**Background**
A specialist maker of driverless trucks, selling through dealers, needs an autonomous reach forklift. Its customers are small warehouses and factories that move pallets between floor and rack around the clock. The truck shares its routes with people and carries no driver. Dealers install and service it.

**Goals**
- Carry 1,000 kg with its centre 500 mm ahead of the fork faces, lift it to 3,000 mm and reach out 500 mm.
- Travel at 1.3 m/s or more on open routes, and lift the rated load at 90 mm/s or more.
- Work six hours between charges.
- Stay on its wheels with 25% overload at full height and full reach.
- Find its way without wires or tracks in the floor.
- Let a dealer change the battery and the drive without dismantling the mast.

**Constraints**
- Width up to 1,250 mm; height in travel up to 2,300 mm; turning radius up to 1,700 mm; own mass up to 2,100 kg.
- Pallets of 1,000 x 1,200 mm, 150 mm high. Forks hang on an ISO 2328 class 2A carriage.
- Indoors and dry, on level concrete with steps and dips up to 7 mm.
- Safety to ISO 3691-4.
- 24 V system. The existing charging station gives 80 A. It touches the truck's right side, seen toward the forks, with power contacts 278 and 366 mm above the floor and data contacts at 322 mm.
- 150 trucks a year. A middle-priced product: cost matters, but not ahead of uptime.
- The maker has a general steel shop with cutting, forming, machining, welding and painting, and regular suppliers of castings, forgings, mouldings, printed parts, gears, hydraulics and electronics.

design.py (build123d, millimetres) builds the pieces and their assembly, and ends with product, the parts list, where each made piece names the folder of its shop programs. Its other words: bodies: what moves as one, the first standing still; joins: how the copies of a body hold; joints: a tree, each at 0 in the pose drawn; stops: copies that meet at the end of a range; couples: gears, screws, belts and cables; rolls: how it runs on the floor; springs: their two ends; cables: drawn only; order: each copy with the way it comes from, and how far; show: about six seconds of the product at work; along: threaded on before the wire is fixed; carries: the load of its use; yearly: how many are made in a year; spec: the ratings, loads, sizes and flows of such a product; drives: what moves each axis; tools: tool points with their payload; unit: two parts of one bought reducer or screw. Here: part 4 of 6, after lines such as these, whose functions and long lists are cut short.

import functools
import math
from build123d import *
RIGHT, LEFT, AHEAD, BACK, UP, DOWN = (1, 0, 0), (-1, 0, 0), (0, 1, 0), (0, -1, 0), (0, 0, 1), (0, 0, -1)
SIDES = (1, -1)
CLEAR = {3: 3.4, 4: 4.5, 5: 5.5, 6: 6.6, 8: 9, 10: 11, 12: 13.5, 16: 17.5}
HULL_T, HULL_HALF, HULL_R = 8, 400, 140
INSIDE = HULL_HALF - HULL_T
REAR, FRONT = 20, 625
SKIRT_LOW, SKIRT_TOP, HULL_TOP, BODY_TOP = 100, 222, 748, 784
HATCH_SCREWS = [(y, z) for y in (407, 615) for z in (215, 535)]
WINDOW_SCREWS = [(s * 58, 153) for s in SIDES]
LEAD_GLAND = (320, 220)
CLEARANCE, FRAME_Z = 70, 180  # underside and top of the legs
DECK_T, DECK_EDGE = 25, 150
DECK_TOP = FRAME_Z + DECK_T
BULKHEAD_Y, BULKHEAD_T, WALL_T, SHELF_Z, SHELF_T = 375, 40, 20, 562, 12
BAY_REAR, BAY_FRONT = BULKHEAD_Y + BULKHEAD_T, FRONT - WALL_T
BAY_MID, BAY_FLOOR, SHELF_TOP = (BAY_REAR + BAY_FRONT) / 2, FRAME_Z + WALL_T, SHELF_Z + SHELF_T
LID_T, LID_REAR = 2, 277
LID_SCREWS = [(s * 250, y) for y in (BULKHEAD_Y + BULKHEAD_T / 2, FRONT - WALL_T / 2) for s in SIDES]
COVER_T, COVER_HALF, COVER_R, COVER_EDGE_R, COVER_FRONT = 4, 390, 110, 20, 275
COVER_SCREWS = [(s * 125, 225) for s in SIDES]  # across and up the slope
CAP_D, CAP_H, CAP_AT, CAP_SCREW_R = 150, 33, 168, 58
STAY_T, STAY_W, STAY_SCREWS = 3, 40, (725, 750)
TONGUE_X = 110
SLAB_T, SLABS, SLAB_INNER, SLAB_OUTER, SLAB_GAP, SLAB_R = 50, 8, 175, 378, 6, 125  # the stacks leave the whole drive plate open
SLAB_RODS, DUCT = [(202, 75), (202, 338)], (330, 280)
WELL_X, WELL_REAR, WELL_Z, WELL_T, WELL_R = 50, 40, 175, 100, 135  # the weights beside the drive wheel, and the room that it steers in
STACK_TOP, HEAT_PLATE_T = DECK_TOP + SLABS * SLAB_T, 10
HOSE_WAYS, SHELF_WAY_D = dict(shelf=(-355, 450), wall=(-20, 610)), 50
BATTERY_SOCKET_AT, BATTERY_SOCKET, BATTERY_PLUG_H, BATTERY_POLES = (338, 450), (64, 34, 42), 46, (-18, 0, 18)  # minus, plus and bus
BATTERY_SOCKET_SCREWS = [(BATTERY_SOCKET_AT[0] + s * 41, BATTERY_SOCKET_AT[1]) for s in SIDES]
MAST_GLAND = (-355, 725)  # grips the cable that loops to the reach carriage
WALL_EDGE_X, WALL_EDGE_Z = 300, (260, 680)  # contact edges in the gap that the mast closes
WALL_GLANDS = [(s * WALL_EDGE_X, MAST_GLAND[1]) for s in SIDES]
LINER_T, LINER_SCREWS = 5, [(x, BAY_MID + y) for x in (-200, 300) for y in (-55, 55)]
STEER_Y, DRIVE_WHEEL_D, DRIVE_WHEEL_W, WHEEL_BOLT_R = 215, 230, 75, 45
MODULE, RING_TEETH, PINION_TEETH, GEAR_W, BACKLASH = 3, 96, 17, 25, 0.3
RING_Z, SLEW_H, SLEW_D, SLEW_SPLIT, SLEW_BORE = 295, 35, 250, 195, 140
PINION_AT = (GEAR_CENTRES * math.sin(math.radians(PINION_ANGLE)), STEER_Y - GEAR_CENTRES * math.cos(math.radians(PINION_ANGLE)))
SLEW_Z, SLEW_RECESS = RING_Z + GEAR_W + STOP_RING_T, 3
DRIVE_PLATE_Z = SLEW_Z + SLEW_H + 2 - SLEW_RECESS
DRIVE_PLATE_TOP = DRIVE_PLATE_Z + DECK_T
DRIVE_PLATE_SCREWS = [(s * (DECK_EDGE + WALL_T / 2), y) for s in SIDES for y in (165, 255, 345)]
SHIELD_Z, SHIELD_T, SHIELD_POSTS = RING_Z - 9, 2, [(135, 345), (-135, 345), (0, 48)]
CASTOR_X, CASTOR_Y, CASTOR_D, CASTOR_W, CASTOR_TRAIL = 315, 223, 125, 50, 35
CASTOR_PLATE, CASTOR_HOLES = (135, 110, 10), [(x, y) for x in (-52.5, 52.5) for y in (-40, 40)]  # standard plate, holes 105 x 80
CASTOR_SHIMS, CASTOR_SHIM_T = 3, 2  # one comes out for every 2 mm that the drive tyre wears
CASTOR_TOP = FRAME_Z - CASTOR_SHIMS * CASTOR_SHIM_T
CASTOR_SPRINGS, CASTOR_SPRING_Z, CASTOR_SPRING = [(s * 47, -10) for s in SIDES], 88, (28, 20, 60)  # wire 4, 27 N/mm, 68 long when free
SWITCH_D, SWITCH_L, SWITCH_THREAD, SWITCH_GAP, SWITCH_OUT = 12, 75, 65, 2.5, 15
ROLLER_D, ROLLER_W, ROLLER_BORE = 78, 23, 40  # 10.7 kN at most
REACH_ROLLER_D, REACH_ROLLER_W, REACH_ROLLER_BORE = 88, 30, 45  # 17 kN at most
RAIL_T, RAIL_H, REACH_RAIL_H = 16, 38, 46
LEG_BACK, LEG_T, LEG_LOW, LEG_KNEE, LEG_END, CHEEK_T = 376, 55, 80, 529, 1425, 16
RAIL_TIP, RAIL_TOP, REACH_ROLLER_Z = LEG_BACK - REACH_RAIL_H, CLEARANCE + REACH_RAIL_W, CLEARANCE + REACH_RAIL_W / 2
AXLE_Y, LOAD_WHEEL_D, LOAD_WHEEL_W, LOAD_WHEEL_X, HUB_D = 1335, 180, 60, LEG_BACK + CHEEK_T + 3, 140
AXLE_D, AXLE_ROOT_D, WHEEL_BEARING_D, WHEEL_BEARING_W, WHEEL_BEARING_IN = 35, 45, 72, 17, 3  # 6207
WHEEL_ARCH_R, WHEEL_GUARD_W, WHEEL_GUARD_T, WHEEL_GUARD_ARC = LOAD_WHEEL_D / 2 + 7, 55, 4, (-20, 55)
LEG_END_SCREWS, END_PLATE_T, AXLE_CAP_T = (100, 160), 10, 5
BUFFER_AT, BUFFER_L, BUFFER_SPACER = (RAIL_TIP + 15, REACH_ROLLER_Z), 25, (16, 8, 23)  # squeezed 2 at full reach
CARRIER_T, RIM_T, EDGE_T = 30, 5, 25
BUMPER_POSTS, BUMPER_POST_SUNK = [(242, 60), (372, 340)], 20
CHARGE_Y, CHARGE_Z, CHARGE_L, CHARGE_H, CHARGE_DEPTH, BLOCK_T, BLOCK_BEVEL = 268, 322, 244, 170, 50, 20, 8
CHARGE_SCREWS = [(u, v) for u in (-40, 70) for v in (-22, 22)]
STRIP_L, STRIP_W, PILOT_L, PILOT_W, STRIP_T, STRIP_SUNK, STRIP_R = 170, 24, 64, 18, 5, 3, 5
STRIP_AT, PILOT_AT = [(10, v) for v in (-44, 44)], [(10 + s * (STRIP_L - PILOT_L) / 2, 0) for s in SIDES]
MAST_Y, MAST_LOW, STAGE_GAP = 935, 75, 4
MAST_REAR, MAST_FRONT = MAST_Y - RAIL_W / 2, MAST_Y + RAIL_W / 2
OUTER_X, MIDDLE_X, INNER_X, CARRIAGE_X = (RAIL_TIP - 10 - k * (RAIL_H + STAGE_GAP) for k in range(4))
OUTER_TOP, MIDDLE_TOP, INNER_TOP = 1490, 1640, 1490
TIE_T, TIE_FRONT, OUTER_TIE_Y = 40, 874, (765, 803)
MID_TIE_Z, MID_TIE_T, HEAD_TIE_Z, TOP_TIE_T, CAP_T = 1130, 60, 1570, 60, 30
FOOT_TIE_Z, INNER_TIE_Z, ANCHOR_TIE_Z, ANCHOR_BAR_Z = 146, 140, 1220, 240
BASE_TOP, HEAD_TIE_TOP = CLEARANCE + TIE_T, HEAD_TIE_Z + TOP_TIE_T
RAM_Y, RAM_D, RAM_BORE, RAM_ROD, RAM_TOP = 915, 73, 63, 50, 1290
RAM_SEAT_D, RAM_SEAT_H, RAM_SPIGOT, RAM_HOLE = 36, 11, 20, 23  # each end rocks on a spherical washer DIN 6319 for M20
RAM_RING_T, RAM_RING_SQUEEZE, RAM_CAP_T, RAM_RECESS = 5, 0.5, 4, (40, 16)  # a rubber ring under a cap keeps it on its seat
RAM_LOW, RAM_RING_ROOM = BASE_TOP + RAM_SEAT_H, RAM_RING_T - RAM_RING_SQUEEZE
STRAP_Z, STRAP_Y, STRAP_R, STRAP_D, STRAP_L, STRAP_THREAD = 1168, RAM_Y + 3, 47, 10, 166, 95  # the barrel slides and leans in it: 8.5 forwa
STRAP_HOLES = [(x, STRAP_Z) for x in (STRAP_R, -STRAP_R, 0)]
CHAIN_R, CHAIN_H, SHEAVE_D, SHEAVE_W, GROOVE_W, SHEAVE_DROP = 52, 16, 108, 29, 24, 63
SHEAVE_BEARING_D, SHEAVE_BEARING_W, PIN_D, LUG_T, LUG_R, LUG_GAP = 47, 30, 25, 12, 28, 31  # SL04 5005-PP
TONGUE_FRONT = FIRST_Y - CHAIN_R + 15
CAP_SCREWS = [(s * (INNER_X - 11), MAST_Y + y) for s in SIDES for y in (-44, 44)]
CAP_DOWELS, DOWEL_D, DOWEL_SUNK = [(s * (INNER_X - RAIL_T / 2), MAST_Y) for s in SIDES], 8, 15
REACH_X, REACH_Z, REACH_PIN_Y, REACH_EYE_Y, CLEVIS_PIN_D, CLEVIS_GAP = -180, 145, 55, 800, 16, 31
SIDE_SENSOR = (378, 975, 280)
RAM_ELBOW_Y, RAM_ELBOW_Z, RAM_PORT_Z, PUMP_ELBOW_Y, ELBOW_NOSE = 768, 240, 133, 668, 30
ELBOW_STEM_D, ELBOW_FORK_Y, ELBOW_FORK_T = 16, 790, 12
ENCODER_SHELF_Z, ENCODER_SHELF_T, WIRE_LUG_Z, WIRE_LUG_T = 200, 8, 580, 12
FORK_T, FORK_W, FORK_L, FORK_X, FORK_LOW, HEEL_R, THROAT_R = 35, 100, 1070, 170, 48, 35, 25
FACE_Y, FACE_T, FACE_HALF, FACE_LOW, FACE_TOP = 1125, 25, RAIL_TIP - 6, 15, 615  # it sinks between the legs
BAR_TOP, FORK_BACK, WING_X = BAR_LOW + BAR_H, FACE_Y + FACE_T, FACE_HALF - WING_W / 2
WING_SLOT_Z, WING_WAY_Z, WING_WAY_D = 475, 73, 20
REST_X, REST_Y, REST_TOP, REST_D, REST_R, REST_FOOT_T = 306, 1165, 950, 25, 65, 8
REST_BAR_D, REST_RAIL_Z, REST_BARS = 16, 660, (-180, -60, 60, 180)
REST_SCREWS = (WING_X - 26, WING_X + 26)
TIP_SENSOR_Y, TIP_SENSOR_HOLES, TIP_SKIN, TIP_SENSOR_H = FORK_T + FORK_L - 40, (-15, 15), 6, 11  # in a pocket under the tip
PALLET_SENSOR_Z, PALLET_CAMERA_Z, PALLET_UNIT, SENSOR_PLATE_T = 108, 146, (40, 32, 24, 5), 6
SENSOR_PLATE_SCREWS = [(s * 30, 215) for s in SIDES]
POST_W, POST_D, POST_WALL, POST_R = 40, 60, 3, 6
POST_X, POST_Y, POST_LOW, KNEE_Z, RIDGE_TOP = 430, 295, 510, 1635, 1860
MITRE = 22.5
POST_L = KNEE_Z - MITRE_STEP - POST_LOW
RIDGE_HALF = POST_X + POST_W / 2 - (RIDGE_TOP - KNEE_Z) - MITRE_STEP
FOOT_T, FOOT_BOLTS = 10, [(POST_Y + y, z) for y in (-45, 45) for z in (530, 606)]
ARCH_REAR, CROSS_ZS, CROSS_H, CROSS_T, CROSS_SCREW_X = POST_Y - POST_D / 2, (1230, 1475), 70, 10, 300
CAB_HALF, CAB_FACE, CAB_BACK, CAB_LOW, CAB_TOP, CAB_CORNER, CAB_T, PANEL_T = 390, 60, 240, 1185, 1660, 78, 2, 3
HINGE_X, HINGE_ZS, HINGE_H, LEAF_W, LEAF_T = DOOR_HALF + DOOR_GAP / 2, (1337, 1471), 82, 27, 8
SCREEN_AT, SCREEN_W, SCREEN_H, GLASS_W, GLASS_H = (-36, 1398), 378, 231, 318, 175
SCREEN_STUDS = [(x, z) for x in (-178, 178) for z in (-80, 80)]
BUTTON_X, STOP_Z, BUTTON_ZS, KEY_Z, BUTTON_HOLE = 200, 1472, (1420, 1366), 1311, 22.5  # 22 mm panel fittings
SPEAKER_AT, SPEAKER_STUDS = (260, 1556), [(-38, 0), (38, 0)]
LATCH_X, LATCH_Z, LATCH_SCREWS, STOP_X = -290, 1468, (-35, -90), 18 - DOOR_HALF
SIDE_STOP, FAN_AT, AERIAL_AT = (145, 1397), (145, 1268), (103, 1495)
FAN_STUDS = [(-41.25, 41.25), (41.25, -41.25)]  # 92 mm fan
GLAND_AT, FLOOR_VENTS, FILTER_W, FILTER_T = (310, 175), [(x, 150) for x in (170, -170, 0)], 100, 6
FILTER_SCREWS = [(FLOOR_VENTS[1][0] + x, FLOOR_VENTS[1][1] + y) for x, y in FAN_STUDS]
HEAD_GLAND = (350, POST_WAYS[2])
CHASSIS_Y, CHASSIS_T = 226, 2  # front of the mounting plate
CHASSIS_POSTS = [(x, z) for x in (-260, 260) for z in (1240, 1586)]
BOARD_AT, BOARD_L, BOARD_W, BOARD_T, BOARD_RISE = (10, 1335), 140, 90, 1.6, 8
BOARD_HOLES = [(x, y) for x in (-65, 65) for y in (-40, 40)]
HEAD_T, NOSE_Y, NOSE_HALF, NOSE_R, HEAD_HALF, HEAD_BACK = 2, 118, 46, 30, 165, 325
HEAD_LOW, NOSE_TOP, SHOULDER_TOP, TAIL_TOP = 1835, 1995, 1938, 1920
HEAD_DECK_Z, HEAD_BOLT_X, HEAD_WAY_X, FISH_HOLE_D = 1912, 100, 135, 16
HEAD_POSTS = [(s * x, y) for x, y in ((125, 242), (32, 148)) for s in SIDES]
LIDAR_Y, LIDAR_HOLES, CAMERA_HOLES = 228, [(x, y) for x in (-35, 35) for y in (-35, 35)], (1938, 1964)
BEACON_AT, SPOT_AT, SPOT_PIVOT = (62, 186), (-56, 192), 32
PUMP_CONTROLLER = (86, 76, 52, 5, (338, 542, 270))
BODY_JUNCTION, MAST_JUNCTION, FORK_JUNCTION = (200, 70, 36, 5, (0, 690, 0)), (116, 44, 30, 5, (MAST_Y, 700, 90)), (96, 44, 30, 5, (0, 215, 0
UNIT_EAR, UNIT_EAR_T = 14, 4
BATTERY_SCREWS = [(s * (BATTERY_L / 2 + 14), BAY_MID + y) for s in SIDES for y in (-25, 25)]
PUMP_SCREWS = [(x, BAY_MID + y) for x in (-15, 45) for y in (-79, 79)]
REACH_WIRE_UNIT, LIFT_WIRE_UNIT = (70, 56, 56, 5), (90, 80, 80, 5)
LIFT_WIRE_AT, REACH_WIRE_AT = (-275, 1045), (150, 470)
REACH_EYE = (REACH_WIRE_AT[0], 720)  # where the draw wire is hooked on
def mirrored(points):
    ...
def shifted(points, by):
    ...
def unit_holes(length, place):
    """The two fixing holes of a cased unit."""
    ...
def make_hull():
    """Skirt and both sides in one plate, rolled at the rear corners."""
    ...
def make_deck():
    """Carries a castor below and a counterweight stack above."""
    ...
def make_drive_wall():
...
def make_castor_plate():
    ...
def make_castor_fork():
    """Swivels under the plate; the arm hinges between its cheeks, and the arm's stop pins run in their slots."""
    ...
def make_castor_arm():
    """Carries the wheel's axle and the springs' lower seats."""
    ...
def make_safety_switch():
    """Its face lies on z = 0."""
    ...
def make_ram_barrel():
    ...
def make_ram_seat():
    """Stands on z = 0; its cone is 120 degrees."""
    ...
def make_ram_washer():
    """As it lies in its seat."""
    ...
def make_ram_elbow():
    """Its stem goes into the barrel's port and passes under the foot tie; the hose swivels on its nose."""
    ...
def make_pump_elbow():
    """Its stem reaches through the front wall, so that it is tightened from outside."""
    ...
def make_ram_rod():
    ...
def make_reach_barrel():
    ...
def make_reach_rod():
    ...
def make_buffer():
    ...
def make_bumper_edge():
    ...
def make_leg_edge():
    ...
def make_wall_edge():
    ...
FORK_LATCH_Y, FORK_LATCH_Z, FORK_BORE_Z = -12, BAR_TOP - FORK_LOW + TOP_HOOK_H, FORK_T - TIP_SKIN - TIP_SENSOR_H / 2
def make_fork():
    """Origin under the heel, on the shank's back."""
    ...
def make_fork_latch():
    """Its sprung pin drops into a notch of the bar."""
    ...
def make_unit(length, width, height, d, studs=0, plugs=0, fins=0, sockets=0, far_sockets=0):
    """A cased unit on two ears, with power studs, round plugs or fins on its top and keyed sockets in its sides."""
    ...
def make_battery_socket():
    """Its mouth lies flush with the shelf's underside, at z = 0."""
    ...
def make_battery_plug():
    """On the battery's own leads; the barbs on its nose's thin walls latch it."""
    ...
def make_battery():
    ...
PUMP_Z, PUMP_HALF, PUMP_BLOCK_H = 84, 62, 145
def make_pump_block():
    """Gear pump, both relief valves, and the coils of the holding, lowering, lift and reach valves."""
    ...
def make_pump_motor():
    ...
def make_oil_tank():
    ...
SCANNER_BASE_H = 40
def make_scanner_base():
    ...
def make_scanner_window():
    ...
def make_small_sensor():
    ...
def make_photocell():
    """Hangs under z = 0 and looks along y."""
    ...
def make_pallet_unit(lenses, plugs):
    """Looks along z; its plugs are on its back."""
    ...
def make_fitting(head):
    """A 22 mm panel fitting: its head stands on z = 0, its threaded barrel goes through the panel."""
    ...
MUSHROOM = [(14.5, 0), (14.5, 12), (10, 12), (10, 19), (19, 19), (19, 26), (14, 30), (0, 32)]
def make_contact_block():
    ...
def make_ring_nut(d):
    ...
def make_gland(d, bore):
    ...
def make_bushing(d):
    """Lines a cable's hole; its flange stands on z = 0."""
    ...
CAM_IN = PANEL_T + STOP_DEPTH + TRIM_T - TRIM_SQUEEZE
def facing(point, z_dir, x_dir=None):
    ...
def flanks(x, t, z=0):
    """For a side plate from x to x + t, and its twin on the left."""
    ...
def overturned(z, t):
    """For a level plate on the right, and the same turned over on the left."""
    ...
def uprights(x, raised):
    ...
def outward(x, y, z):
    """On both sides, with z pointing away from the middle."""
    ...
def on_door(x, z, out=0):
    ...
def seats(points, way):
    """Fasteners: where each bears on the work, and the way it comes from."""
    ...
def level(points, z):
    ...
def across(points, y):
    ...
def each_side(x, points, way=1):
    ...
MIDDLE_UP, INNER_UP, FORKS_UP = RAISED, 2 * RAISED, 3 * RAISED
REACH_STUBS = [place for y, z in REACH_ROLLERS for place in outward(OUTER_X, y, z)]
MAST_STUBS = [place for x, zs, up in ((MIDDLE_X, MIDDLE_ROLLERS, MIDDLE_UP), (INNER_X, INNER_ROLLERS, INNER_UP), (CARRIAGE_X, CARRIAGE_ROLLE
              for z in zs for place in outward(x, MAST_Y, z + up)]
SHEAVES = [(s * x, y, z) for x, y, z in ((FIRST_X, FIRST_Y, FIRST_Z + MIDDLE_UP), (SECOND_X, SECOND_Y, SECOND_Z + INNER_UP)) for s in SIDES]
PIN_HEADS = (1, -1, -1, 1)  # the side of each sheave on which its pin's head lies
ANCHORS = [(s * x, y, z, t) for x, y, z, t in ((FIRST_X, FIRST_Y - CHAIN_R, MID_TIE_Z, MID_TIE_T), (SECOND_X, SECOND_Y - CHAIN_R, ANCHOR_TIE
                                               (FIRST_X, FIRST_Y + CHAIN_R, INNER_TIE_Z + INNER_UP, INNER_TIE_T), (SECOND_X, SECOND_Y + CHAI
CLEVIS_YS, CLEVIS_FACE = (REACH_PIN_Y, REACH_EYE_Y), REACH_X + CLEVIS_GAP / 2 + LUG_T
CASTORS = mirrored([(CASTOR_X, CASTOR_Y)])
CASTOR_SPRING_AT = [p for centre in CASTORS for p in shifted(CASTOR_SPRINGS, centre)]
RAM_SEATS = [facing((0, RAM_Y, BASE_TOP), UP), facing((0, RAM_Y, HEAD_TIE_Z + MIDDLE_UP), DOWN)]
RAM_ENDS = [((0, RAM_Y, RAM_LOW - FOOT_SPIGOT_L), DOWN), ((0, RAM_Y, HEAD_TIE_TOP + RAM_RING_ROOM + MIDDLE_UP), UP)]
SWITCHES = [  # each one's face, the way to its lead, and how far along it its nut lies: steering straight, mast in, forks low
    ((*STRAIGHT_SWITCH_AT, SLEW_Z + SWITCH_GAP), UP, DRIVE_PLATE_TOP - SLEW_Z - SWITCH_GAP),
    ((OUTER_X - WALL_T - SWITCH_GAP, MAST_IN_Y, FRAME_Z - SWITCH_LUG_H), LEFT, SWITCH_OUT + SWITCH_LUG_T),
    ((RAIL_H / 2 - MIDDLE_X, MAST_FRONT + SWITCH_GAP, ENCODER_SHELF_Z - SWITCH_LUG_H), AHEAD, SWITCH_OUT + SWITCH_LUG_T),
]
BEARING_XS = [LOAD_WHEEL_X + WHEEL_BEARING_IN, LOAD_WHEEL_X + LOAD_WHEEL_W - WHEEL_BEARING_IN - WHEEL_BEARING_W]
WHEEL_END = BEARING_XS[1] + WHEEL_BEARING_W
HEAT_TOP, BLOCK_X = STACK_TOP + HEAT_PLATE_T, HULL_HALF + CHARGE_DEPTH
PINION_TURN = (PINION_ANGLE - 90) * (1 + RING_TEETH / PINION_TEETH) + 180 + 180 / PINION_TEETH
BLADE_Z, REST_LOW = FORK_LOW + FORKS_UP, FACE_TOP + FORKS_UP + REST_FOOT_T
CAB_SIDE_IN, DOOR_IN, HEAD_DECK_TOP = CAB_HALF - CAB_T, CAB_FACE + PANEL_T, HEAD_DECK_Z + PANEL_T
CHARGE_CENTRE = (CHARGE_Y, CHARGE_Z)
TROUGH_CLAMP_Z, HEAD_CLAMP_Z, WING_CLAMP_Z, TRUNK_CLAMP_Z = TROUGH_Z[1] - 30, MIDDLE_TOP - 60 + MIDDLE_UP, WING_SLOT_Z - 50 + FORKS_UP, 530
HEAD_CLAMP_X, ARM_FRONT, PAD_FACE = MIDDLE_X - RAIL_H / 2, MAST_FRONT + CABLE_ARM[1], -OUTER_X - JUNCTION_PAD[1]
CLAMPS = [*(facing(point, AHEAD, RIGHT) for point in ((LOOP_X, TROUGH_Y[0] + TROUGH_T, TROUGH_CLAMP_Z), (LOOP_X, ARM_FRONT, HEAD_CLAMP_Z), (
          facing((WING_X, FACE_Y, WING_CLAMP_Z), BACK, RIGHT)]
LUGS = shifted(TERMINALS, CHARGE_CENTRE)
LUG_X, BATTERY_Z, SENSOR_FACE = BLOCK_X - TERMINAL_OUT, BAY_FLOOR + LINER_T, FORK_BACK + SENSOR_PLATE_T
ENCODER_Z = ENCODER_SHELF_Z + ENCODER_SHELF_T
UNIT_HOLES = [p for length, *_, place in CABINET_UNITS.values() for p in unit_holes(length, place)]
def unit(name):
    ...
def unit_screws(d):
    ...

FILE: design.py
FASTENERS = {
    "Castor bolt, thread lock": ("ISO4017 M10x30", seats(level([p for centre in CASTORS for p in shifted(CASTOR_HOLES, centre)], CASTOR_TOP - CASTOR_PLATE_T), DOWN)),
    "Axle screw, thread lock": ("ISO4017 M12x25", each_side(WHEEL_END + AXLE_CAP_T, [(AXLE_Y, LOAD_WHEEL_D / 2)])),
    "Rail end screw": ("ISO4762 M8x25", seats(across(mirrored([(LEG_BACK + CHEEK_T / 2, z) for z in LEG_END_SCREWS]), LEG_END + END_PLATE_T), AHEAD)),
    "Buffer screw": ("ISO4762 M6x40", seats(across(mirrored([BUFFER_AT]), LEG_END + END_PLATE_T), AHEAD)),
    "Tie rod": (f"ROD M16x{HEAT_TOP + 24 - FRAME_Z - 5}", seats(level(mirrored(SLAB_RODS), HEAT_TOP + 24), UP)),
    "Tie rod washer": ("ISO7089 M16", seats(level(mirrored(SLAB_RODS), HEAT_TOP), UP)),
    "Tie rod nut": ("ISO4032 M16", seats(level(mirrored(SLAB_RODS), HEAT_TOP + 3), UP)),
    "Wheel bolt": ("ISO4017 M10x25", seats([(HUB_FACE + 12, STEER_Y + y, z) for y, z in WHEEL_BOLTS], RIGHT)),
    "Motor screw": ("ISO4762 M8x100", seats(level(shifted(MOTOR_SCREWS, (0, STEER_Y)), MOTOR_Z + 10), UP)),
    "Brake screw": ("ISO4762 M6x55", seats(level(shifted(BRAKE_SCREWS, (0, STEER_Y)), MOTOR_Z + MOTOR_H + BRAKE_H), UP)),
    "Slewing ring screw": ("ISO4762 M8x45", seats(level(shifted(SLEW_SCREWS, (0, STEER_Y)), DRIVE_PLATE_TOP), UP)),
    "Steering motor screw": ("ISO4762 M8x25", seats(level(SERVO_SCREWS, DRIVE_PLATE_TOP + 10), UP)),
    "Pinion screw, thread lock": ("ISO4762 M6x16", seats([(*PINION_AT, PINION_Z - 3)], DOWN)),
    "Gear guard screw": ("ISO4762 M6x90", seats(level(SHIELD_POSTS, SHIELD_Z), DOWN)),
    "Stop post screw": ("ISO4017 M12x45", seats(level(STOP_POSTS, DRIVE_PLATE_TOP), UP)),
    "Drive plate screw": ("ISO4762 M10x45", seats(level(DRIVE_PLATE_SCREWS, DRIVE_PLATE_TOP), UP)),
    "Controller screw, thread lock": ("ISO4762 M6x12", seats(level(unit_screws(6), HEAT_TOP + UNIT_EAR_T), UP)),
    "Switchgear screw, thread lock": ("ISO4762 M5x12", seats(level(unit_screws(5), HEAT_TOP + UNIT_EAR_T) + level(unit_holes(PUMP_CONTROLLER[0], PUMP_CONTROLLER[4]), SHELF_TOP + UNIT_EAR_T), UP)),
    "Battery socket screw, thread lock": ("ISO4762 M5x12", seats(level(BATTERY_SOCKET_SCREWS, SHELF_TOP + UNIT_EAR_T), UP)),
    "Pump screw": ("ISO4762 M8x20", seats(level(PUMP_SCREWS, SHELF_TOP + 8), UP)),
    "Liner screw": ("ISO10642 M4x12", seats(level(LINER_SCREWS, BATTERY_Z), UP)),
    "Battery screw, thread lock": ("ISO4762 M8x25", seats(level(BATTERY_SCREWS, BATTERY_Z + 6), UP)),
    "Reach encoder screw, thread lock": ("ISO4762 M5x12", seats(level(unit_holes(REACH_WIRE_UNIT[0], (*REACH_WIRE_AT, 0)), FRAME_Z - UNIT_EAR_T), DOWN)),
    "Lift encoder screw, thread lock": ("ISO4762 M5x12", seats(level(unit_holes(LIFT_WIRE_UNIT[0], (*LIFT_WIRE_AT, 0)), ENCODER_Z + UNIT_EAR_T), UP)),
    "Mast junction screw, thread lock": ("ISO4762 M5x12", seats([(PAD_FACE - UNIT_EAR_T, y, z) for y, z in unit_holes(MAST_JUNCTION[0], MAST_JUNCTION[4])], LEFT)),
    "Fork junction screw, thread lock": ("ISO4762 M5x12", seats(across(shifted(unit_holes(FORK_JUNCTION[0], FORK_JUNCTION[4]), (0, FORKS_UP)), FACE_Y - UNIT_EAR_T), BACK)),
    "Body junction screw, thread lock": ("ISO4762 M5x12", seats(across(unit_holes(BODY_JUNCTION[0], BODY_JUNCTION[4]), BULKHEAD_Y - UNIT_EAR_T), BACK)),
    "Hatch screw": ("ISO10642 M5x20", each_side(HULL_HALF, HATCH_SCREWS)),
    "Lid screw, thread lock": ("ISO7380 M6x12", seats(level(LID_SCREWS, BODY_TOP), UP)),
    "Stay screw, thread lock": ("ISO7380 M6x12", seats([(x, BULKHEAD_Y - STAY_T, z) for x, _ in COVER_SCREWS for z in STAY_SCREWS], BACK)),
    "Cover screw": ("ISO7380 M6x12", seats([on_cover(u, v) for u, v in COVER_SCREWS], COVER_PLANE.z_dir)),
    "Stay nut": ("CLINCH M6", seats([on_cover(u, v, -COVER_T - STAY_T) for u, v in COVER_SCREWS], -COVER_PLANE.z_dir)),

    "Cap screw": ("TAPPING 3.5x13", seats([on_cover(u, CAP_AT + v, -COVER_T) for u, v in CAP_SCREWS_AT], -COVER_PLANE.z_dir)),
    "Scanner screw, thread lock": ("ISO4762 M4x8", seats(across(SCANNER_HOLES, SCANNER_Y + SCANNER_W / 2 + BRACKET_T), AHEAD)),
    "Scanner bracket screw": ("ISO7380 M5x16", seats(across(WINDOW_SCREWS, REAR), BACK)),
    "Scanner bracket nut": ("CLINCH M5", seats(across(WINDOW_SCREWS, REAR + HULL_T + BRACKET_T), AHEAD)),
    "Bumper screw": ("ISO4762 M10x120", seats(level(mirrored(BUMPER_POSTS), SKIRT_LOW - BUMPER_POST_SUNK), DOWN)),
    "Charging block washer": ("ISO7089 M6", seats([(BLOCK_X + BLOCK_T - COUNTERBORE_DEPTH, y, z) for y, z in shifted(CHARGE_SCREWS, CHARGE_CENTRE)], RIGHT)),
    "Charging block screw": ("ISO4762 M6x70", seats([(BLOCK_X + BLOCK_T - COUNTERBORE_DEPTH + WASHER[6][2], y, z) for y, z in shifted(CHARGE_SCREWS, CHARGE_CENTRE)], RIGHT)),
    "Contact screw": ("ISO10642 M5x30", seats([(BLOCK_X + BLOCK_T + STRIP_T - STRIP_SUNK, y, z) for y, z in shifted(CONTACT_SCREWS, CHARGE_CENTRE)], RIGHT)),
    "Contact washer": ("ISO7089 M5", seats([(BLOCK_X, y, z) for y, z in shifted(CONTACT_SCREWS, CHARGE_CENTRE)], LEFT)),
    "Contact nut": ("ISO7040 M5", seats([(BLOCK_X - WASHER[5][2], y, z) for y, z in shifted(CONTACT_SCREWS, CHARGE_CENTRE)], LEFT)),
    "Lug washer": ("ISO7089 M8", seats([(LUG_X - LUG_PALM_T, y, z) for y, z in LUGS], LEFT)),
    "Lug screw": ("ISO4017 M8x16", seats([(LUG_X - LUG_PALM_T - WASHER[8][2], y, z) for y, z in LUGS], LEFT)),
    "Ram screw": ("ISO4017 M10x110", seats(across(STRAP_HOLES[2:], OUTER_TIE_Y[0]), BACK)),  # its tip stands behind the barrel
    "Ram nut": ("ISO4032 M10", seats(across(STRAP_HOLES, TONGUE_FRONT), AHEAD) + seats(across(STRAP_HOLES[:2], OUTER_TIE_Y[0]), BACK)),
    "Ram end screw, thread lock": ("ISO4017 M10x20", [(tuple(Vector(point) + Vector(way) * RAM_CAP_T), way) for point, way in RAM_ENDS]),
    "Mast cap screw": ("ISO4762 M10x50", seats(level(CAP_SCREWS, INNER_TOP + CAP_T + INNER_UP), UP)),
    "Mast cap dowel": (f"ISO2338 {DOWEL_D}x40", seats(level(CAP_DOWELS, INNER_TOP - DOWEL_SUNK + INNER_UP), UP)),
    "Anchor nut": ("ISO4032 M12", seats([(x, y, z) for x, y, z, _ in ANCHORS], DOWN)),  # full height, class 10: it proves 88 kN, more than the chain
    "Anchor jam nut": ("ISO4035 M12", seats([(x, y, z - NUT_H[12]) for x, y, z, _ in ANCHORS], DOWN)),
    "Anchor lock nut": ("ISO4035 M12", seats([(x, y, z + t) for x, y, z, t in ANCHORS], UP)),
    "Side sensor screw": ("ISO4762 M4x12", seats([(SIDE_SENSOR[0] + s * 9, *SIDE_SENSOR[1:]) for s in SIDES], DOWN)),
    "Backrest screw": ("ISO4762 M8x20", seats(level(mirrored([(x, FACE_Y + FACE_T / 2) for x in REST_SCREWS]), REST_LOW), UP)),
    "Photocell screw, thread lock": ("ISO10642 M4x12", seats(level(mirrored([(FORK_X, FORK_BACK + TIP_SENSOR_Y + y) for y in TIP_SENSOR_HOLES]), BLADE_Z + FORK_T), UP)),
    "Sensor plate screw": ("ISO4762 M8x20", seats(across(shifted(SENSOR_PLATE_SCREWS, (0, FORKS_UP)), SENSOR_FACE), AHEAD)),
    "Pallet sensor screw, nylon patch": ("ISO4762 M5x10", seats(across(shifted(PALLET_UNIT_SCREWS, (0, FORKS_UP)), SENSOR_FACE + UNIT_EAR_T), AHEAD)),
    "Post bolt": ("ISO4017 M8x18", each_side(HULL_HALF + FOOT_T, FOOT_BOLTS)),
    "Cabinet screw": ("ISO4762 M8x45", seats(across(mirrored([(CROSS_SCREW_X, z) for z in CROSS_ZS]), CAB_INSIDE[1]), BACK)),
    "Plate standoff": ("STANDOFF M5x12", seats(across(CHASSIS_POSTS, CAB_BACK), BACK)),
    "Plate screw, thread lock": ("ISO7380 M5x12", seats(across(CHASSIS_POSTS, CHASSIS_Y), BACK)),
    "Board standoff": ("STANDOFF M3x10", seats(across(shifted(BOARD_HOLES, BOARD_AT), CHASSIS_Y + CHASSIS_T), BACK)),
    "Board screw, thread lock": ("ISO4762 M3x8", seats(across(shifted(BOARD_HOLES, BOARD_AT), CHASSIS_Y - BOARD_RISE - BOARD_T), BACK)),
    "Unit screw": ("ISO4762 M4x12", seats(across(UNIT_HOLES, CHASSIS_Y - UNIT_EAR_T), BACK)),
    "Unit nut": ("CLINCH M4", seats(across(UNIT_HOLES, CHASSIS_Y + CHASSIS_T), AHEAD)),
    "Fan stud": ("STUD M4x12", each_side(CAB_HALF, shifted(FAN_STUDS, FAN_AT), -1)),
    "Fan nut": ("ISO4032 M4", each_side(CAB_SIDE_IN - 4, shifted(FAN_STUDS, FAN_AT), -1)),
    "Filter nut": ("CLINCH M4", seats(level(FILTER_SCREWS, CAB_LOW + CAB_T), UP)),
    "Filter screw": ("ISO7380 M4x12", seats(level(FILTER_SCREWS, CAB_LOW - FILTER_T), DOWN)),
    "Aerial nut": ("ISO4032 M6", each_side(CAB_SIDE_IN, [AERIAL_AT], -1)),
    "Speaker stud": ("STUD M4x12", seats(across(shifted(SPEAKER_STUDS, SPEAKER_AT), CAB_FACE), AHEAD)),
    "Speaker nut": ("ISO4032 M4", seats(across(shifted(SPEAKER_STUDS, SPEAKER_AT), DOOR_IN + 3), AHEAD)),
    "Screen nut": ("ISO4032 M4", seats(across(shifted(SCREEN_STUDS, SCREEN_AT), DOOR_IN), AHEAD)),
    "Door leaf nut": ("CLINCH M5", seats(across(leaf_holes(-1), DOOR_IN), AHEAD)),
    "Frame leaf nut": ("CLINCH M5", seats(across(leaf_holes(1), DOOR_IN), AHEAD)),
    "Door leaf screw": ("ISO10642 M5x16", seats(across(leaf_holes(-1), CAB_FACE - LEAF_T), BACK)),
    "Frame leaf screw": ("ISO10642 M5x16", seats(across(leaf_holes(1), CAB_FACE - LEAF_T), BACK)),
    "Latch screw, thread lock": ("ISO7380 M4x8", seats([(LATCH_X, DOOR_IN, LATCH_Z + z) for z in LATCH_SCREWS], AHEAD)),
    "Cam screw, thread lock": ("ISO7380 M4x8", seats([(LATCH_X, CAB_FACE + CAM_IN + 3, LATCH_Z)], AHEAD)),
    "Head bolt": ("ISO4762 M8x55", seats(level(mirrored([(HEAD_BOLT_X, POST_Y)]), RIDGE_TOP + PANEL_T), UP)),
    "Head nut": ("ISO4032 M8", seats(level(mirrored([(HEAD_BOLT_X, POST_Y)]), RIDGE_TOP - POST_W), DOWN)),
    "Head deck screw, thread lock": ("ISO4762 M5x12", seats(level(HEAD_POSTS, HEAD_DECK_TOP), UP)),
    "Lidar screw, thread lock": ("ISO4762 M5x12", seats(level(shifted(LIDAR_HOLES, (0, LIDAR_Y)), HEAD_DECK_Z), DOWN)),
    "Camera screw, thread lock": ("ISO4762 M4x8", seats([(0, CAMERA_BACK + HEAD_T, z) for z in CAMERA_HOLES], AHEAD)),
    "Spot lamp nut": ("ISO4032 M8", seats([(*SPOT_AT, HEAD_LOW + PANEL_T)], UP)),
}


def fitted(name):
    catalogue, places = FASTENERS[name]
    return [facing(point, way) * standard(catalogue) for point, way in places]


def placed(places, piece):
    return [place * piece for place in places]


if __name__ == "__main__":
    wheel_inner, wheel_outer = bearing_rings(AXLE_D, WHEEL_BEARING_D, WHEEL_BEARING_W)
    wheel_bearings = [place for x in BEARING_XS for place in outward(x, AXLE_Y, LOAD_WHEEL_D / 2)]
    load_wheels = outward(LOAD_WHEEL_X, AXLE_Y, LOAD_WHEEL_D / 2)
    castor_wheels = [facing((x - CASTOR_W / 2, y - CASTOR_TRAIL, CASTOR_D / 2), RIGHT) for x, y in CASTORS]
    on_sheaves = lambda offset: [facing((x + offset, y, z), RIGHT, AHEAD) for x, y, z in SHEAVES]
    on_pins = lambda depth: [facing((x + s * (LUG_GAP / 2 + LUG_T - depth), y, z), (-s, 0, 0), UP) for s, (x, y, z) in zip(PIN_HEADS, SHEAVES)]
    steer, pinion = Pos(0, STEER_Y, 0), Pos(*PINION_AT, PINION_Z) * Rot(0, 0, PINION_TURN)
    middle, inner, carriage = Pos(0, 0, MIDDLE_UP), Pos(0, 0, INNER_UP), Pos(0, 0, FORKS_UP)
    pump, latch, hinges = Pos(0, BAY_MID, SHELF_TOP), on_door(LATCH_X, LATCH_Z), [Pos(HINGE_X, CAB_FACE - LEAF_T, z) for z in HINGE_ZS]
    charge = lambda x, at=(0, 0): facing((x, CHARGE_Y + at[0], CHARGE_Z + at[1]), RIGHT, AHEAD)
    arch_sides = [Pos(0, POST_Y, 0) * Rot(0, 0, turn) for turn in (0, 180)]
    beacon, spot = facing((*BEACON_AT, HEAD_LOW), DOWN), facing((*SPOT_AT, HEAD_LOW), DOWN, RIGHT)
    stop_button, legend, contact_block = make_fitting(MUSHROOM), sleeve(60, BUTTON_HOLE, 1), make_contact_block()
    head_gland = facing((HEAD_GLAND[0], CAB_BACK, HEAD_GLAND[1]), AHEAD, RIGHT)
    forks = [Pos(s * FORK_X, FORK_BACK, BLADE_Z) for s in SIDES]
    assembly = Compound(children=[
        make_hull(),  # Hull-1
        *placed(overturned(FRAME_Z, DECK_T), make_deck()),  # Deck
        *placed(flanks(DECK_EDGE, WALL_T), make_drive_wall()),  # Drive wall
        Pos(0, BULKHEAD_Y, 0) * make_bulkhead(),  # Bulkhead-1
        Pos(0, 0, FRAME_Z) * make_battery_floor(),  # Battery floor-1
        Pos(0, 0, SHELF_Z) * make_pump_shelf(),  # Pump shelf-1
        Pos(0, BAY_FRONT, 0) * make_front_wall(),  # Front wall-1
        *placed([facing((s * LEG_BACK, BULKHEAD_Y, REACH_ROLLER_Z), AHEAD, (0, 0, -s)) for s in SIDES], make_reach_rail()),  # Reach rail
        *placed(overturned(LEG_LOW, FRAME_Z - LEG_LOW), make_leg_gusset()),  # Leg gusset
        *placed(flanks(LEG_BACK, LEG_T), make_leg_beam()),  # Leg beam
        *placed(flanks(LEG_BACK, CHEEK_T), make_wheel_cheek()),  # Wheel cheek
        *placed(outward(LEG_BACK, AXLE_Y, LOAD_WHEEL_D / 2), make_load_axle()),  # Load axle
        *placed(flanks(LEG_BACK + CHEEK_T, WHEEL_GUARD_W), make_wheel_guard()),  # Wheel guard
        *placed(overturned(WELL_Z, WELL_T), make_well_weight()),  # Well weight
        *placed([facing((x, y, REACH_Z), RIGHT, way) for y, way in zip(CLEVIS_YS, (AHEAD, BACK)) for x in (REACH_X + CLEVIS_GAP / 2, REACH_X - CLEVIS_GAP / 2 - LUG_T)], make_clevis_lug()),  # Clevis lug
        *placed(load_wheels, make_wheel_hub()),  # Wheel hub
        *placed(load_wheels, make_tyre(LOAD_WHEEL_D, HUB_D + 0.04, LOAD_WHEEL_W)),  # Load tyre
        *placed(wheel_bearings, wheel_inner),  # Wheel bearing inner
        *placed(wheel_bearings, wheel_outer),  # Wheel bearing outer
        *placed(outward(BEARING_XS[0] + WHEEL_BEARING_W, AXLE_Y, LOAD_WHEEL_D / 2), make_wheel_spacer()),  # Wheel spacer
        *placed(outward(WHEEL_END, AXLE_Y, LOAD_WHEEL_D / 2), make_axle_cap()),  # Axle cap
        *fitted("Axle screw, thread lock"),  # Axle screw, thread lock
        *placed([Pos(0, LEG_END, 0), Pos(0, LEG_END + END_PLATE_T, 0) * Rot(0, 0, 180)], make_rail_end()),  # Rail end
        *placed([facing(p, BACK) for p in across(mirrored([BUFFER_AT]), LEG_END)], make_buffer_spacer()),  # Buffer spacer
        *placed([facing(p, BACK) for p in across(mirrored([BUFFER_AT]), LEG_END - BUFFER_SPACER[2])], make_buffer()),  # Reach buffer
        *fitted("Buffer screw"),  # Buffer screw
        *fitted("Rail end screw"),  # Rail end screw
        *placed([Pos(x, y) for x, y in CASTORS], make_castor_plate()),  # Castor plate
        *placed([Pos(x, y) for x, y in CASTORS], make_castor_fork()),  # Castor fork
        *placed([Pos(x, y) for x, y in CASTORS], make_castor_arm()),  # Castor arm
        *placed([Pos(x, y, CASTOR_SPRING_Z) for x, y in CASTOR_SPRING_AT], sleeve(*CASTOR_SPRING)),  # Castor spring
        *placed([Pos(x, y, FRAME_Z - (k + 1) * CASTOR_SHIM_T) for k in range(CASTOR_SHIMS) for x, y in CASTORS], make_castor_shim()),  # Castor shim
        *placed(castor_wheels, sleeve(CASTOR_HUB_D, 20.1, CASTOR_W)),  # Castor hub
        *placed(castor_wheels, make_tyre(CASTOR_D, CASTOR_HUB_D, CASTOR_W)),  # Castor tyre
        *fitted("Castor bolt, thread lock"),  # Castor bolt, thread lock
        *placed([place for k in range(SLABS) for place in overturned(DECK_TOP + k * SLAB_T, SLAB_T)], make_counterweight()),  # Counterweight
        Pos(0, 0, STACK_TOP) * make_right_heat_plate(),  # Right heat plate-1
        Pos(0, 0, STACK_TOP) * make_left_heat_plate(),  # Left heat plate-1
        *fitted("Tie rod"),  # Tie rod
        *fitted("Tie rod washer"),  # Tie rod washer
        *fitted("Tie rod nut"),  # Tie rod nut
        # Steered drive wheel
        steer * make_drive_gearbox(),  # Drive gearbox-1
        steer * make_gearbox_pinion(),  # Gearbox pinion-1
        steer * Pos(LAYSHAFT_X, 0) * make_layshaft(),  # Gearbox layshaft-1
        steer * make_wheel_shaft(),  # Wheel shaft-1
        steer * make_drive_rim(),  # Drive rim-1
        facing((-DRIVE_WHEEL_W / 2, STEER_Y, AXLE_Z), RIGHT) * make_tyre(DRIVE_WHEEL_D, RIM_D, DRIVE_WHEEL_W),  # Drive tyre-1
        *fitted("Wheel bolt"),  # Wheel bolt
        steer * Pos(0, 0, RING_Z) * make_ring_gear(),  # Ring gear-1
        steer * Pos(0, 0, RING_Z + GEAR_W) * make_stop_ring(),  # Stop ring-1
        steer * Pos(0, 0, SLEW_Z) * make_slewing_ring(False),  # Slewing bearing inner-1
        steer * Pos(0, 0, DRIVE_PLATE_Z + SLEW_RECESS - SLEW_H) * make_slewing_ring(True),  # Slewing bearing outer-1
        steer * Pos(0, 0, MOTOR_Z) * make_traction_motor(),  # Traction motor-1
        steer * Pos(0, 0, MOTOR_Z) * make_traction_rotor(),  # Traction rotor-1
        steer * Pos(0, 0, MOTOR_Z + MOTOR_H) * make_traction_brake(),  # Traction brake-1
        steer * Pos(0, 0, MOTOR_Z + MOTOR_H + BRAKE_H) * make_traction_encoder(),  # Traction encoder-1
        *fitted("Motor screw"),  # Motor screw
        *fitted("Brake screw"),  # Brake screw
        Pos(0, 0, DRIVE_PLATE_Z) * make_drive_plate(),  # Drive plate-1
        *placed([Pos(x, y, DRIVE_PLATE_Z - STOP_POST_L) for x, y in STOP_POSTS], make_stop_post()),  # Stop post
        *fitted("Stop post screw"),  # Stop post screw
        Pos(0, 0, SHIELD_Z) * make_gear_guard(),  # Gear guard-1
        *placed([Pos(x, y, SHIELD_Z + SHIELD_T) for x, y in SHIELD_POSTS], make_gear_guard_post()),  # Gear guard post
        *fitted("Gear guard screw"),  # Gear guard screw
        *fitted("Slewing ring screw"),  # Slewing ring screw
        *fitted("Drive plate screw"),  # Drive plate screw
        Pos(*PINION_AT, DRIVE_PLATE_TOP) * make_steering_motor(),  # Steering motor-1
        pinion * make_steering_shaft(),  # Steering shaft-1
        pinion * make_key(),  # Pinion key-1
        pinion * make_steering_pinion(),  # Steering pinion-1
        pinion * Pos(0, 0, -3) * sleeve(28, CLEAR[6], 3),  # Pinion washer-1
        *fitted("Pinion screw, thread lock"),  # Pinion screw, thread lock
        *fitted("Steering motor screw"),  # Steering motor screw
        # Safety switches
        *placed([facing(face, way) for face, way, _ in SWITCHES], make_safety_switch()),  # Safety switch
        *placed([facing(face, way) * Pos(0, 0, nut) for face, way, nut in SWITCHES], make_ring_nut(SWITCH_D)),  # Switch nut
        *placed([facing(face, way, Vector(UP).cross(Vector(way))) * Pos(0, 0, SWITCH_OUT) for face, way, _ in SWITCHES[1:]], make_switch_lug()),  # Switch lug
        # Supply and hydraulics
        unit("Traction controller"),  # Traction controller-1
        unit("Steering drive"),  # Steering drive-1
        unit("Main contactor"),  # Main contactor-1
        unit("Charge contactor"),  # Charge contactor-1
        unit("Main fuse"),  # Main fuse-1
        unit("Drive fuse"),  # Drive fuse-1
        unit("Minus busbar"),  # Minus busbar-1
        unit("Pump controller"),  # Pump controller-1
        unit("Body junction box"),  # Body junction box-1
        *fitted("Body junction screw, thread lock"),  # Body junction screw, thread lock
        *fitted("Controller screw, thread lock"),  # Controller screw, thread lock
        *fitted("Switchgear screw, thread lock"),  # Switchgear screw, thread lock
        pump * make_pump_block(),  # Pump and valve block-1
        pump * make_pump_motor(),  # Pump motor-1
        pump * make_oil_tank(),  # Oil tank-1
        facing((HOSE_WAYS["wall"][0], BAY_MID + PUMP_HALF, HOSE_WAYS["wall"][1]), AHEAD, RIGHT) * make_pump_elbow(),  # Pump elbow-1
        *fitted("Pump screw"),  # Pump screw
        Pos(0, 0, BAY_FLOOR) * make_battery_liner(),  # Battery liner-1
        *fitted("Liner screw"),  # Liner screw
        Pos(0, BAY_MID, BATTERY_Z) * make_battery(),  # Battery-1
        *fitted("Battery screw, thread lock"),  # Battery screw, thread lock
        Pos(*BATTERY_SOCKET_AT, SHELF_Z) * make_battery_socket(),  # Battery socket-1
        *fitted("Battery socket screw, thread lock"),  # Battery socket screw, thread lock
        Pos(*BATTERY_SOCKET_AT, SHELF_Z) * make_battery_plug(),  # Battery plug-1
        Pos(*HOSE_WAYS["shelf"], SHELF_TOP) * make_bushing(SHELF_WAY_D),  # Shelf bushing-1
        Pos(REACH_X, REACH_PIN_Y, REACH_Z) * make_reach_barrel(),  # Reach cylinder-1
        Pos(REACH_X, REACH_EYE_Y, REACH_Z) * make_reach_rod(),  # Reach rod-1
        *placed([facing((CLEVIS_FACE, y, REACH_Z), RIGHT) for y in CLEVIS_YS], make_clevis_pin()),  # Clevis pin
        *placed([facing((CLEVIS_FACE - CLEVIS_GRIP - 0.05, y, REACH_Z), LEFT, way) for y, way in zip(CLEVIS_YS, (UP, DOWN))], make_clip(23, 12, 1.3, 10)),  # Clevis clip
        facing((*REACH_WIRE_AT, FRAME_Z), DOWN, RIGHT) * make_unit(*REACH_WIRE_UNIT),  # Reach encoder-1
        *fitted("Reach encoder screw, thread lock"),  # Reach encoder screw, thread lock
        # Covers
        make_rear_cover(),  # Rear cover-1
        COVER_PLANE.location * Pos(0, CAP_AT) * make_cover_cap(),  # Cover cap-1
        *fitted("Cap screw"),  # Cap screw
        *placed([Pos(s * TONGUE_X, 0, SKIRT_TOP) for s in SIDES], make_cover_tongue()),  # Cover tongue
        *placed([Pos(x, 0) for x, _ in COVER_SCREWS], make_cover_stay()),  # Cover stay
        *fitted("Stay screw, thread lock"),  # Stay screw, thread lock
        *fitted("Stay nut"),  # Stay nut
        *fitted("Cover screw"),  # Cover screw
        make_battery_lid(),  # Battery lid-1
        *fitted("Lid screw, thread lock"),  # Lid screw, thread lock
        Pos(INSIDE, 0) * make_right_hatch(),  # Right hatch-1
        Pos(-INSIDE, 0) * make_left_hatch(),  # Left hatch-1
        *fitted("Hatch screw"),  # Hatch screw
        make_scanner_bracket(),  # Scanner bracket-1
        Pos(0, SCANNER_Y, SCANNER_Z) * make_scanner_base(),  # Obstacle scanner-1
        Pos(0, SCANNER_Y, SCANNER_Z + SCANNER_BASE_H) * make_scanner_window(),  # Obstacle scanner window-1
        *fitted("Scanner screw, thread lock"),  # Scanner screw, thread lock
        *fitted("Scanner bracket nut"),  # Scanner bracket nut
        *fitted("Scanner bracket screw"),  # Scanner bracket screw
        Pos(0, 0, SKIRT_LOW - CARRIER_T) * make_bumper_carrier(),  # Bumper carrier-1
        make_bumper_rim(),  # Bumper rim-1
        make_bumper_edge(),  # Bumper edge-1
        *placed([Pos(s * (LEG_BACK + LEG_T + EDGE_T / 2), 0) for s in SIDES], make_leg_edge()),  # Leg edge
        *placed([Pos(s * WALL_EDGE_X, FRONT) for s in SIDES], make_wall_edge()),  # Wall edge
        *placed([Pos(x, y, SKIRT_LOW - BUMPER_POST_SUNK) for x, y in mirrored(BUMPER_POSTS)], make_bumper_post()),  # Bumper post
        *fitted("Bumper screw"),  # Bumper screw
        *placed([facing((HULL_HALF, *LEAD_GLAND), RIGHT), *(facing(point, AHEAD, RIGHT) for point in across(WALL_GLANDS, FRONT))], make_gland(12, 6.5)),  # Lead gland
        facing((MAST_GLAND[0], FRONT, MAST_GLAND[1]), AHEAD, RIGHT) * make_gland(16, TRUNK_D + 0.2),  # Mast cable gland-1
        charge(HULL_HALF) * make_charging_box(),  # Charging box-1
        charge(BLOCK_X) * make_charging_block(),  # Charging block-1
        *placed([charge(BLOCK_X + BLOCK_T - STRIP_SUNK, at) for at in STRIP_AT], make_charging_strip()),  # Charging strip
        *placed([charge(BLOCK_X + BLOCK_T - STRIP_SUNK, at) for at in PILOT_AT], make_pilot_contact()),  # Pilot contact
        *placed([facing((BLOCK_X + BLOCK_T - STRIP_SUNK, y, z), LEFT, AHEAD) for y, z in LUGS], make_charging_terminal()),  # Charging terminal
        *fitted("Contact screw"),  # Contact screw
        *fitted("Contact washer"),  # Contact washer
        *placed([facing((LUG_X, y, z), LEFT, AHEAD) for y, z in LUGS], make_cable_lug()),  # Cable lug
        *fitted("Contact nut"),  # Contact nut
        *fitted("Lug washer"),  # Lug washer
        *fitted("Lug screw"),  # Lug screw
        *placed([charge(HULL_HALF + LID_T, at) for at in CHARGE_SCREWS], make_block_sleeve()),  # Block sleeve
        *fitted("Charging block washer"),  # Charging block washer
        *fitted("Charging block screw"),  # Charging block screw
        # Outer mast and reach carriage
        Pos(0, 0, CLEARANCE) * make_mast_base(),  # Mast base-1

        *placed(flanks(OUTER_X - WALL_T, WALL_T), make_reach_cheek()),  # Reach cheek
        *placed(uprights(OUTER_X, 0), make_outer_upright()),  # Outer upright
        Pos(0, 0, MID_TIE_Z) * make_outer_tie(),  # Outer tie-1
        Pos(0, 0, OUTER_TOP - TIE_T) * make_mast_yoke(),  # Mast yoke-1
        *placed(REACH_STUBS, make_reach_stub()),  # Reach stub
        *placed([place * Pos(0, 0, REACH_COLLAR) for place in REACH_STUBS], sleeve(REACH_ROLLER_BORE + 10, REACH_ROLLER_BORE + 0.2, REACH_SHIMS)),  # Reach shims
        *placed([place * Pos(0, 0, REACH_COLLAR + REACH_SHIMS) for place in REACH_STUBS], make_roller(REACH_ROLLER_D, REACH_ROLLER_W, REACH_ROLLER_BORE)),  # Reach roller
        *placed(MAST_STUBS, make_roller_stub()),  # Roller stub
        *placed(MAST_STUBS, sleeve(ROLLER_BORE + 10, ROLLER_BORE + 0.2, MAST_SHIMS)),  # Roller shims
        *placed([place * Pos(0, 0, MAST_SHIMS) for place in MAST_STUBS], make_roller(ROLLER_D, ROLLER_W, ROLLER_BORE)),  # Mast roller
        Pos(0, RAM_Y, RAM_LOW) * make_ram_barrel(),  # Lift cylinder-1
        middle * Pos(0, RAM_Y, RAM_LOW) * make_ram_rod(),  # Lift rod-1
        *placed(RAM_SEATS, make_ram_seat()),  # Ram seat
        *placed(RAM_SEATS, make_ram_washer()),  # Ram washer
        *placed([facing(point, way) * Pos(0, 0, -RAM_RING_T) for point, way in RAM_ENDS], sleeve(RAM_SEAT_D, RAM_SPIGOT + 1, RAM_RING_T)),  # Ram ring
        *placed([facing(point, way) for point, way in RAM_ENDS], sleeve(RAM_SEAT_D, CLEAR[10], RAM_CAP_T)),  # Ram cap
        *fitted("Ram end screw, thread lock"),  # Ram end screw, thread lock
        Pos(0, STRAP_Y, STRAP_Z) * make_ram_strap(),  # Ram strap-1
        *fitted("Ram screw"),  # Ram screw
        *fitted("Ram nut"),  # Ram nut
        facing((0, RAM_Y - RAM_D / 2, RAM_PORT_Z), BACK, RIGHT) * make_ram_elbow(),  # Ram elbow-1
        Pos(0, ELBOW_FORK_Y, BASE_TOP) * make_elbow_fork(),  # Elbow fork-1
        Pos(0, 0, ENCODER_SHELF_Z) * make_encoder_shelf(),  # Encoder shelf-1
        Pos(*LIFT_WIRE_AT, ENCODER_Z) * make_unit(*LIFT_WIRE_UNIT),  # Lift encoder-1
        *fitted("Lift encoder screw, thread lock"),  # Lift encoder screw, thread lock
        make_cable_trough(),  # Cable trough-1
        facing((-OUTER_X, MAST_Y, TRUNK_CLAMP_Z), LEFT, AHEAD) * make_cable_clamp(TRUNK_D, [0]),  # Trunk clamp-1
        Pos(PAD_FACE + JUNCTION_PAD[1] / 2, MAST_Y, MAST_JUNCTION[4][1] - JUNCTION_PAD[2] / 2) * Rot(0, 0, 90) * make_junction_pad(),  # Junction pad-1
        unit("Mast junction box"),  # Mast junction box-1
        *fitted("Mast junction screw, thread lock"),  # Mast junction screw, thread lock
        Pos(0, 0, SIDE_SENSOR[2]) * make_sensor_arm(),  # Sensor arm-1
        Pos(*SIDE_SENSOR) * Pos(0, 0, SENSOR_ARM_T) * make_small_sensor(),  # Side sensor-1
        *fitted("Side sensor screw"),  # Side sensor screw
        # Middle and inner mast
        *placed(uprights(MIDDLE_X, MIDDLE_UP), make_middle_upright()),  # Middle upright
        middle * Pos(0, 0, FOOT_TIE_Z) * make_foot_tie(),  # Foot tie-1
        middle * Pos(0, 0, ANCHOR_TIE_Z) * make_anchor_tie(),  # Anchor tie-1
        middle * Pos(0, 0, HEAD_TIE_Z) * make_head_tie(),  # Head tie-1
        facing((RAIL_H - MIDDLE_X - 6, MAST_FRONT + CABLE_ARM[1] / 2, HEAD_CLAMP_Z), LEFT, UP) * make_cable_arm(),  # Cable arm-1
        *placed(uprights(INNER_X, INNER_UP), make_inner_upright()),  # Inner upright
        inner * Pos(0, 0, INNER_TIE_Z) * make_inner_tie(),  # Inner tie-1
        inner * Pos(0, 0, INNER_TOP) * make_mast_cap(),  # Mast cap-1
        *fitted("Mast cap screw"),  # Mast cap screw
        *fitted("Mast cap dowel"),  # Mast cap dowel
        *placed(on_sheaves(LUG_GAP / 2) + on_sheaves(-LUG_GAP / 2 - LUG_T), make_sheave_lug()),  # Sheave lug
        *placed(on_sheaves(-SHEAVE_W / 2), make_sheave()),  # Sheave
        *placed(on_sheaves(-SHEAVE_BEARING_W / 2), make_sheave_bearing_inner()),  # Sheave bearing inner
        *placed(on_sheaves(0), make_sheave_bearing_outer()),  # Sheave bearing outer
        *placed(on_sheaves(SHEAVE_HUB_W / 2 + 0.05) + on_sheaves(-SHEAVE_HUB_W / 2 - 0.05 - SNAP_RING_T), make_clip(SNAP_RING_D + 4, SNAP_RING_D, SNAP_RING_T, 3)),  # Sheave snap ring
        *placed(on_pins(SHEAVE_GRIP - 1), sleeve(35, PIN_D + 0.1, SHIM_T)),  # Sheave washer
        *placed([place * Rot(180, 0, 0) for place in on_pins(0)], make_sheave_pin()),  # Sheave pin
        *placed(on_pins(SHEAVE_GRIP + 0.05), make_clip(31, 23.9, 1.2, 3)),  # Sheave circlip
        *placed([Pos(x, y, z + t + ANCHOR_RISE) for x, y, z, t in ANCHORS], make_chain_anchor()),  # Chain anchor
        *fitted("Anchor lock nut"),  # Anchor lock nut
        *fitted("Anchor nut"),  # Anchor nut
        *fitted("Anchor jam nut"),  # Anchor jam nut
        *placed([Pos(*REACH_EYE, BASE_TOP), facing((*LIFT_WIRE_AT, WIRE_LUG_Z + FORKS_UP), DOWN, RIGHT)], make_eye_bolt()),  # Wire eye
        *placed(CLAMPS, make_cable_clamp(SENSOR_LEAD_D, [s * CLAMP_SPREAD for s in SIDES])),  # Cable clamp
        # Fork carriage
        *placed(flanks(CARRIAGE_X - CHEEK_T, CHEEK_T, FORKS_UP), make_carriage_cheek()),  # Carriage cheek
        carriage * Pos(0, 0, ANCHOR_BAR_Z) * make_anchor_bar(),  # Anchor bar-1
        carriage * Pos(0, FACE_Y, 0) * make_carriage_plate(),  # Carriage plate-1
        *placed([Pos(s * WING_X, FACE_Y, FORKS_UP) for s in SIDES], make_carriage_post()),  # Carriage post
        *placed([Pos(s * WING_X, FORK_BACK, FORKS_UP) for s in SIDES], make_carriage_wing()),  # Carriage wing
        facing((WING_X, FACE_Y, WING_WAY_Z + FORKS_UP), BACK) * make_bushing(WING_WAY_D),  # Wing bushing-1
        carriage * Pos(*LIFT_WIRE_AT, WIRE_LUG_Z) * make_wire_lug(),  # Wire lug-1
        unit("Fork junction box"),  # Fork junction box-1
        *fitted("Fork junction screw, thread lock"),  # Fork junction screw, thread lock
        *placed(overturned(FACE_TOP + FORKS_UP, REST_FOOT_T), make_backrest_foot()),  # Backrest foot
        Pos(0, REST_Y, REST_LOW) * make_backrest_hoop(),  # Backrest hoop-1
        facing((-REST_RAIL_L / 2, REST_Y, REST_RAIL_Z + FORKS_UP), RIGHT, AHEAD) * make_backrest_rail(),  # Backrest rail-1
        *placed([Pos(x, REST_Y, REST_RAIL_Z + FORKS_UP + REST_BAR_D / 2) for x in REST_BARS], make_backrest_bar()),  # Backrest bar
        *fitted("Backrest screw"),  # Backrest screw
        *placed(forks, make_fork()),  # Fork
        *placed([place * Pos(0, FORK_LATCH_Y, FORK_LATCH_Z) for place in forks], make_fork_latch()),  # Fork latch
        *placed([place * Pos(0, TIP_SENSOR_Y, FORK_T - TIP_SKIN) for place in forks], make_photocell()),  # Fork tip photocell
        *fitted("Photocell screw, thread lock"),
        carriage * Pos(0, FORK_BACK, 0) * make_sensor_plate(),  # Sensor plate-1
        *fitted("Sensor plate screw"),  # Sensor plate screw
        facing((0, SENSOR_FACE, PALLET_SENSOR_Z + FORKS_UP), AHEAD, RIGHT) * make_pallet_unit(1, 1),  # Pallet sensor-1
        facing((0, SENSOR_FACE, PALLET_CAMERA_Z + FORKS_UP), AHEAD, RIGHT) * make_pallet_unit(2, 2),  # Pallet camera-1
        *fitted("Pallet sensor screw, nylon patch"),  # Pallet sensor screw, nylon patch
        # Arch and cabinet
        *placed([side * Pos(POST_X, 0, POST_LOW) for side in arch_sides], make_post()),  # Post
        *placed([side * Pos(POST_X, 0, POST_LOW + POST_L) * Rot(0, -2 * MITRE, 0) for side in arch_sides], make_rafter()),  # Rafter
        Pos(RIDGE_HALF, POST_Y, RIDGE_TOP - POST_W / 2) * Rot(0, -90, 0) * make_ridge(),  # Ridge-1
        *placed([Pos(s * HEAD_BOLT_X, POST_Y, RIDGE_TOP - POST_W) for s in SIDES], make_ridge_bush()),  # Ridge bush
        *placed(flanks(HULL_HALF, FOOT_T), make_post_foot()),  # Post foot
        *placed([Pos(0, ARCH_REAR + POST_R, z) for z in CROSS_ZS], make_cross_bar()),  # Cross bar
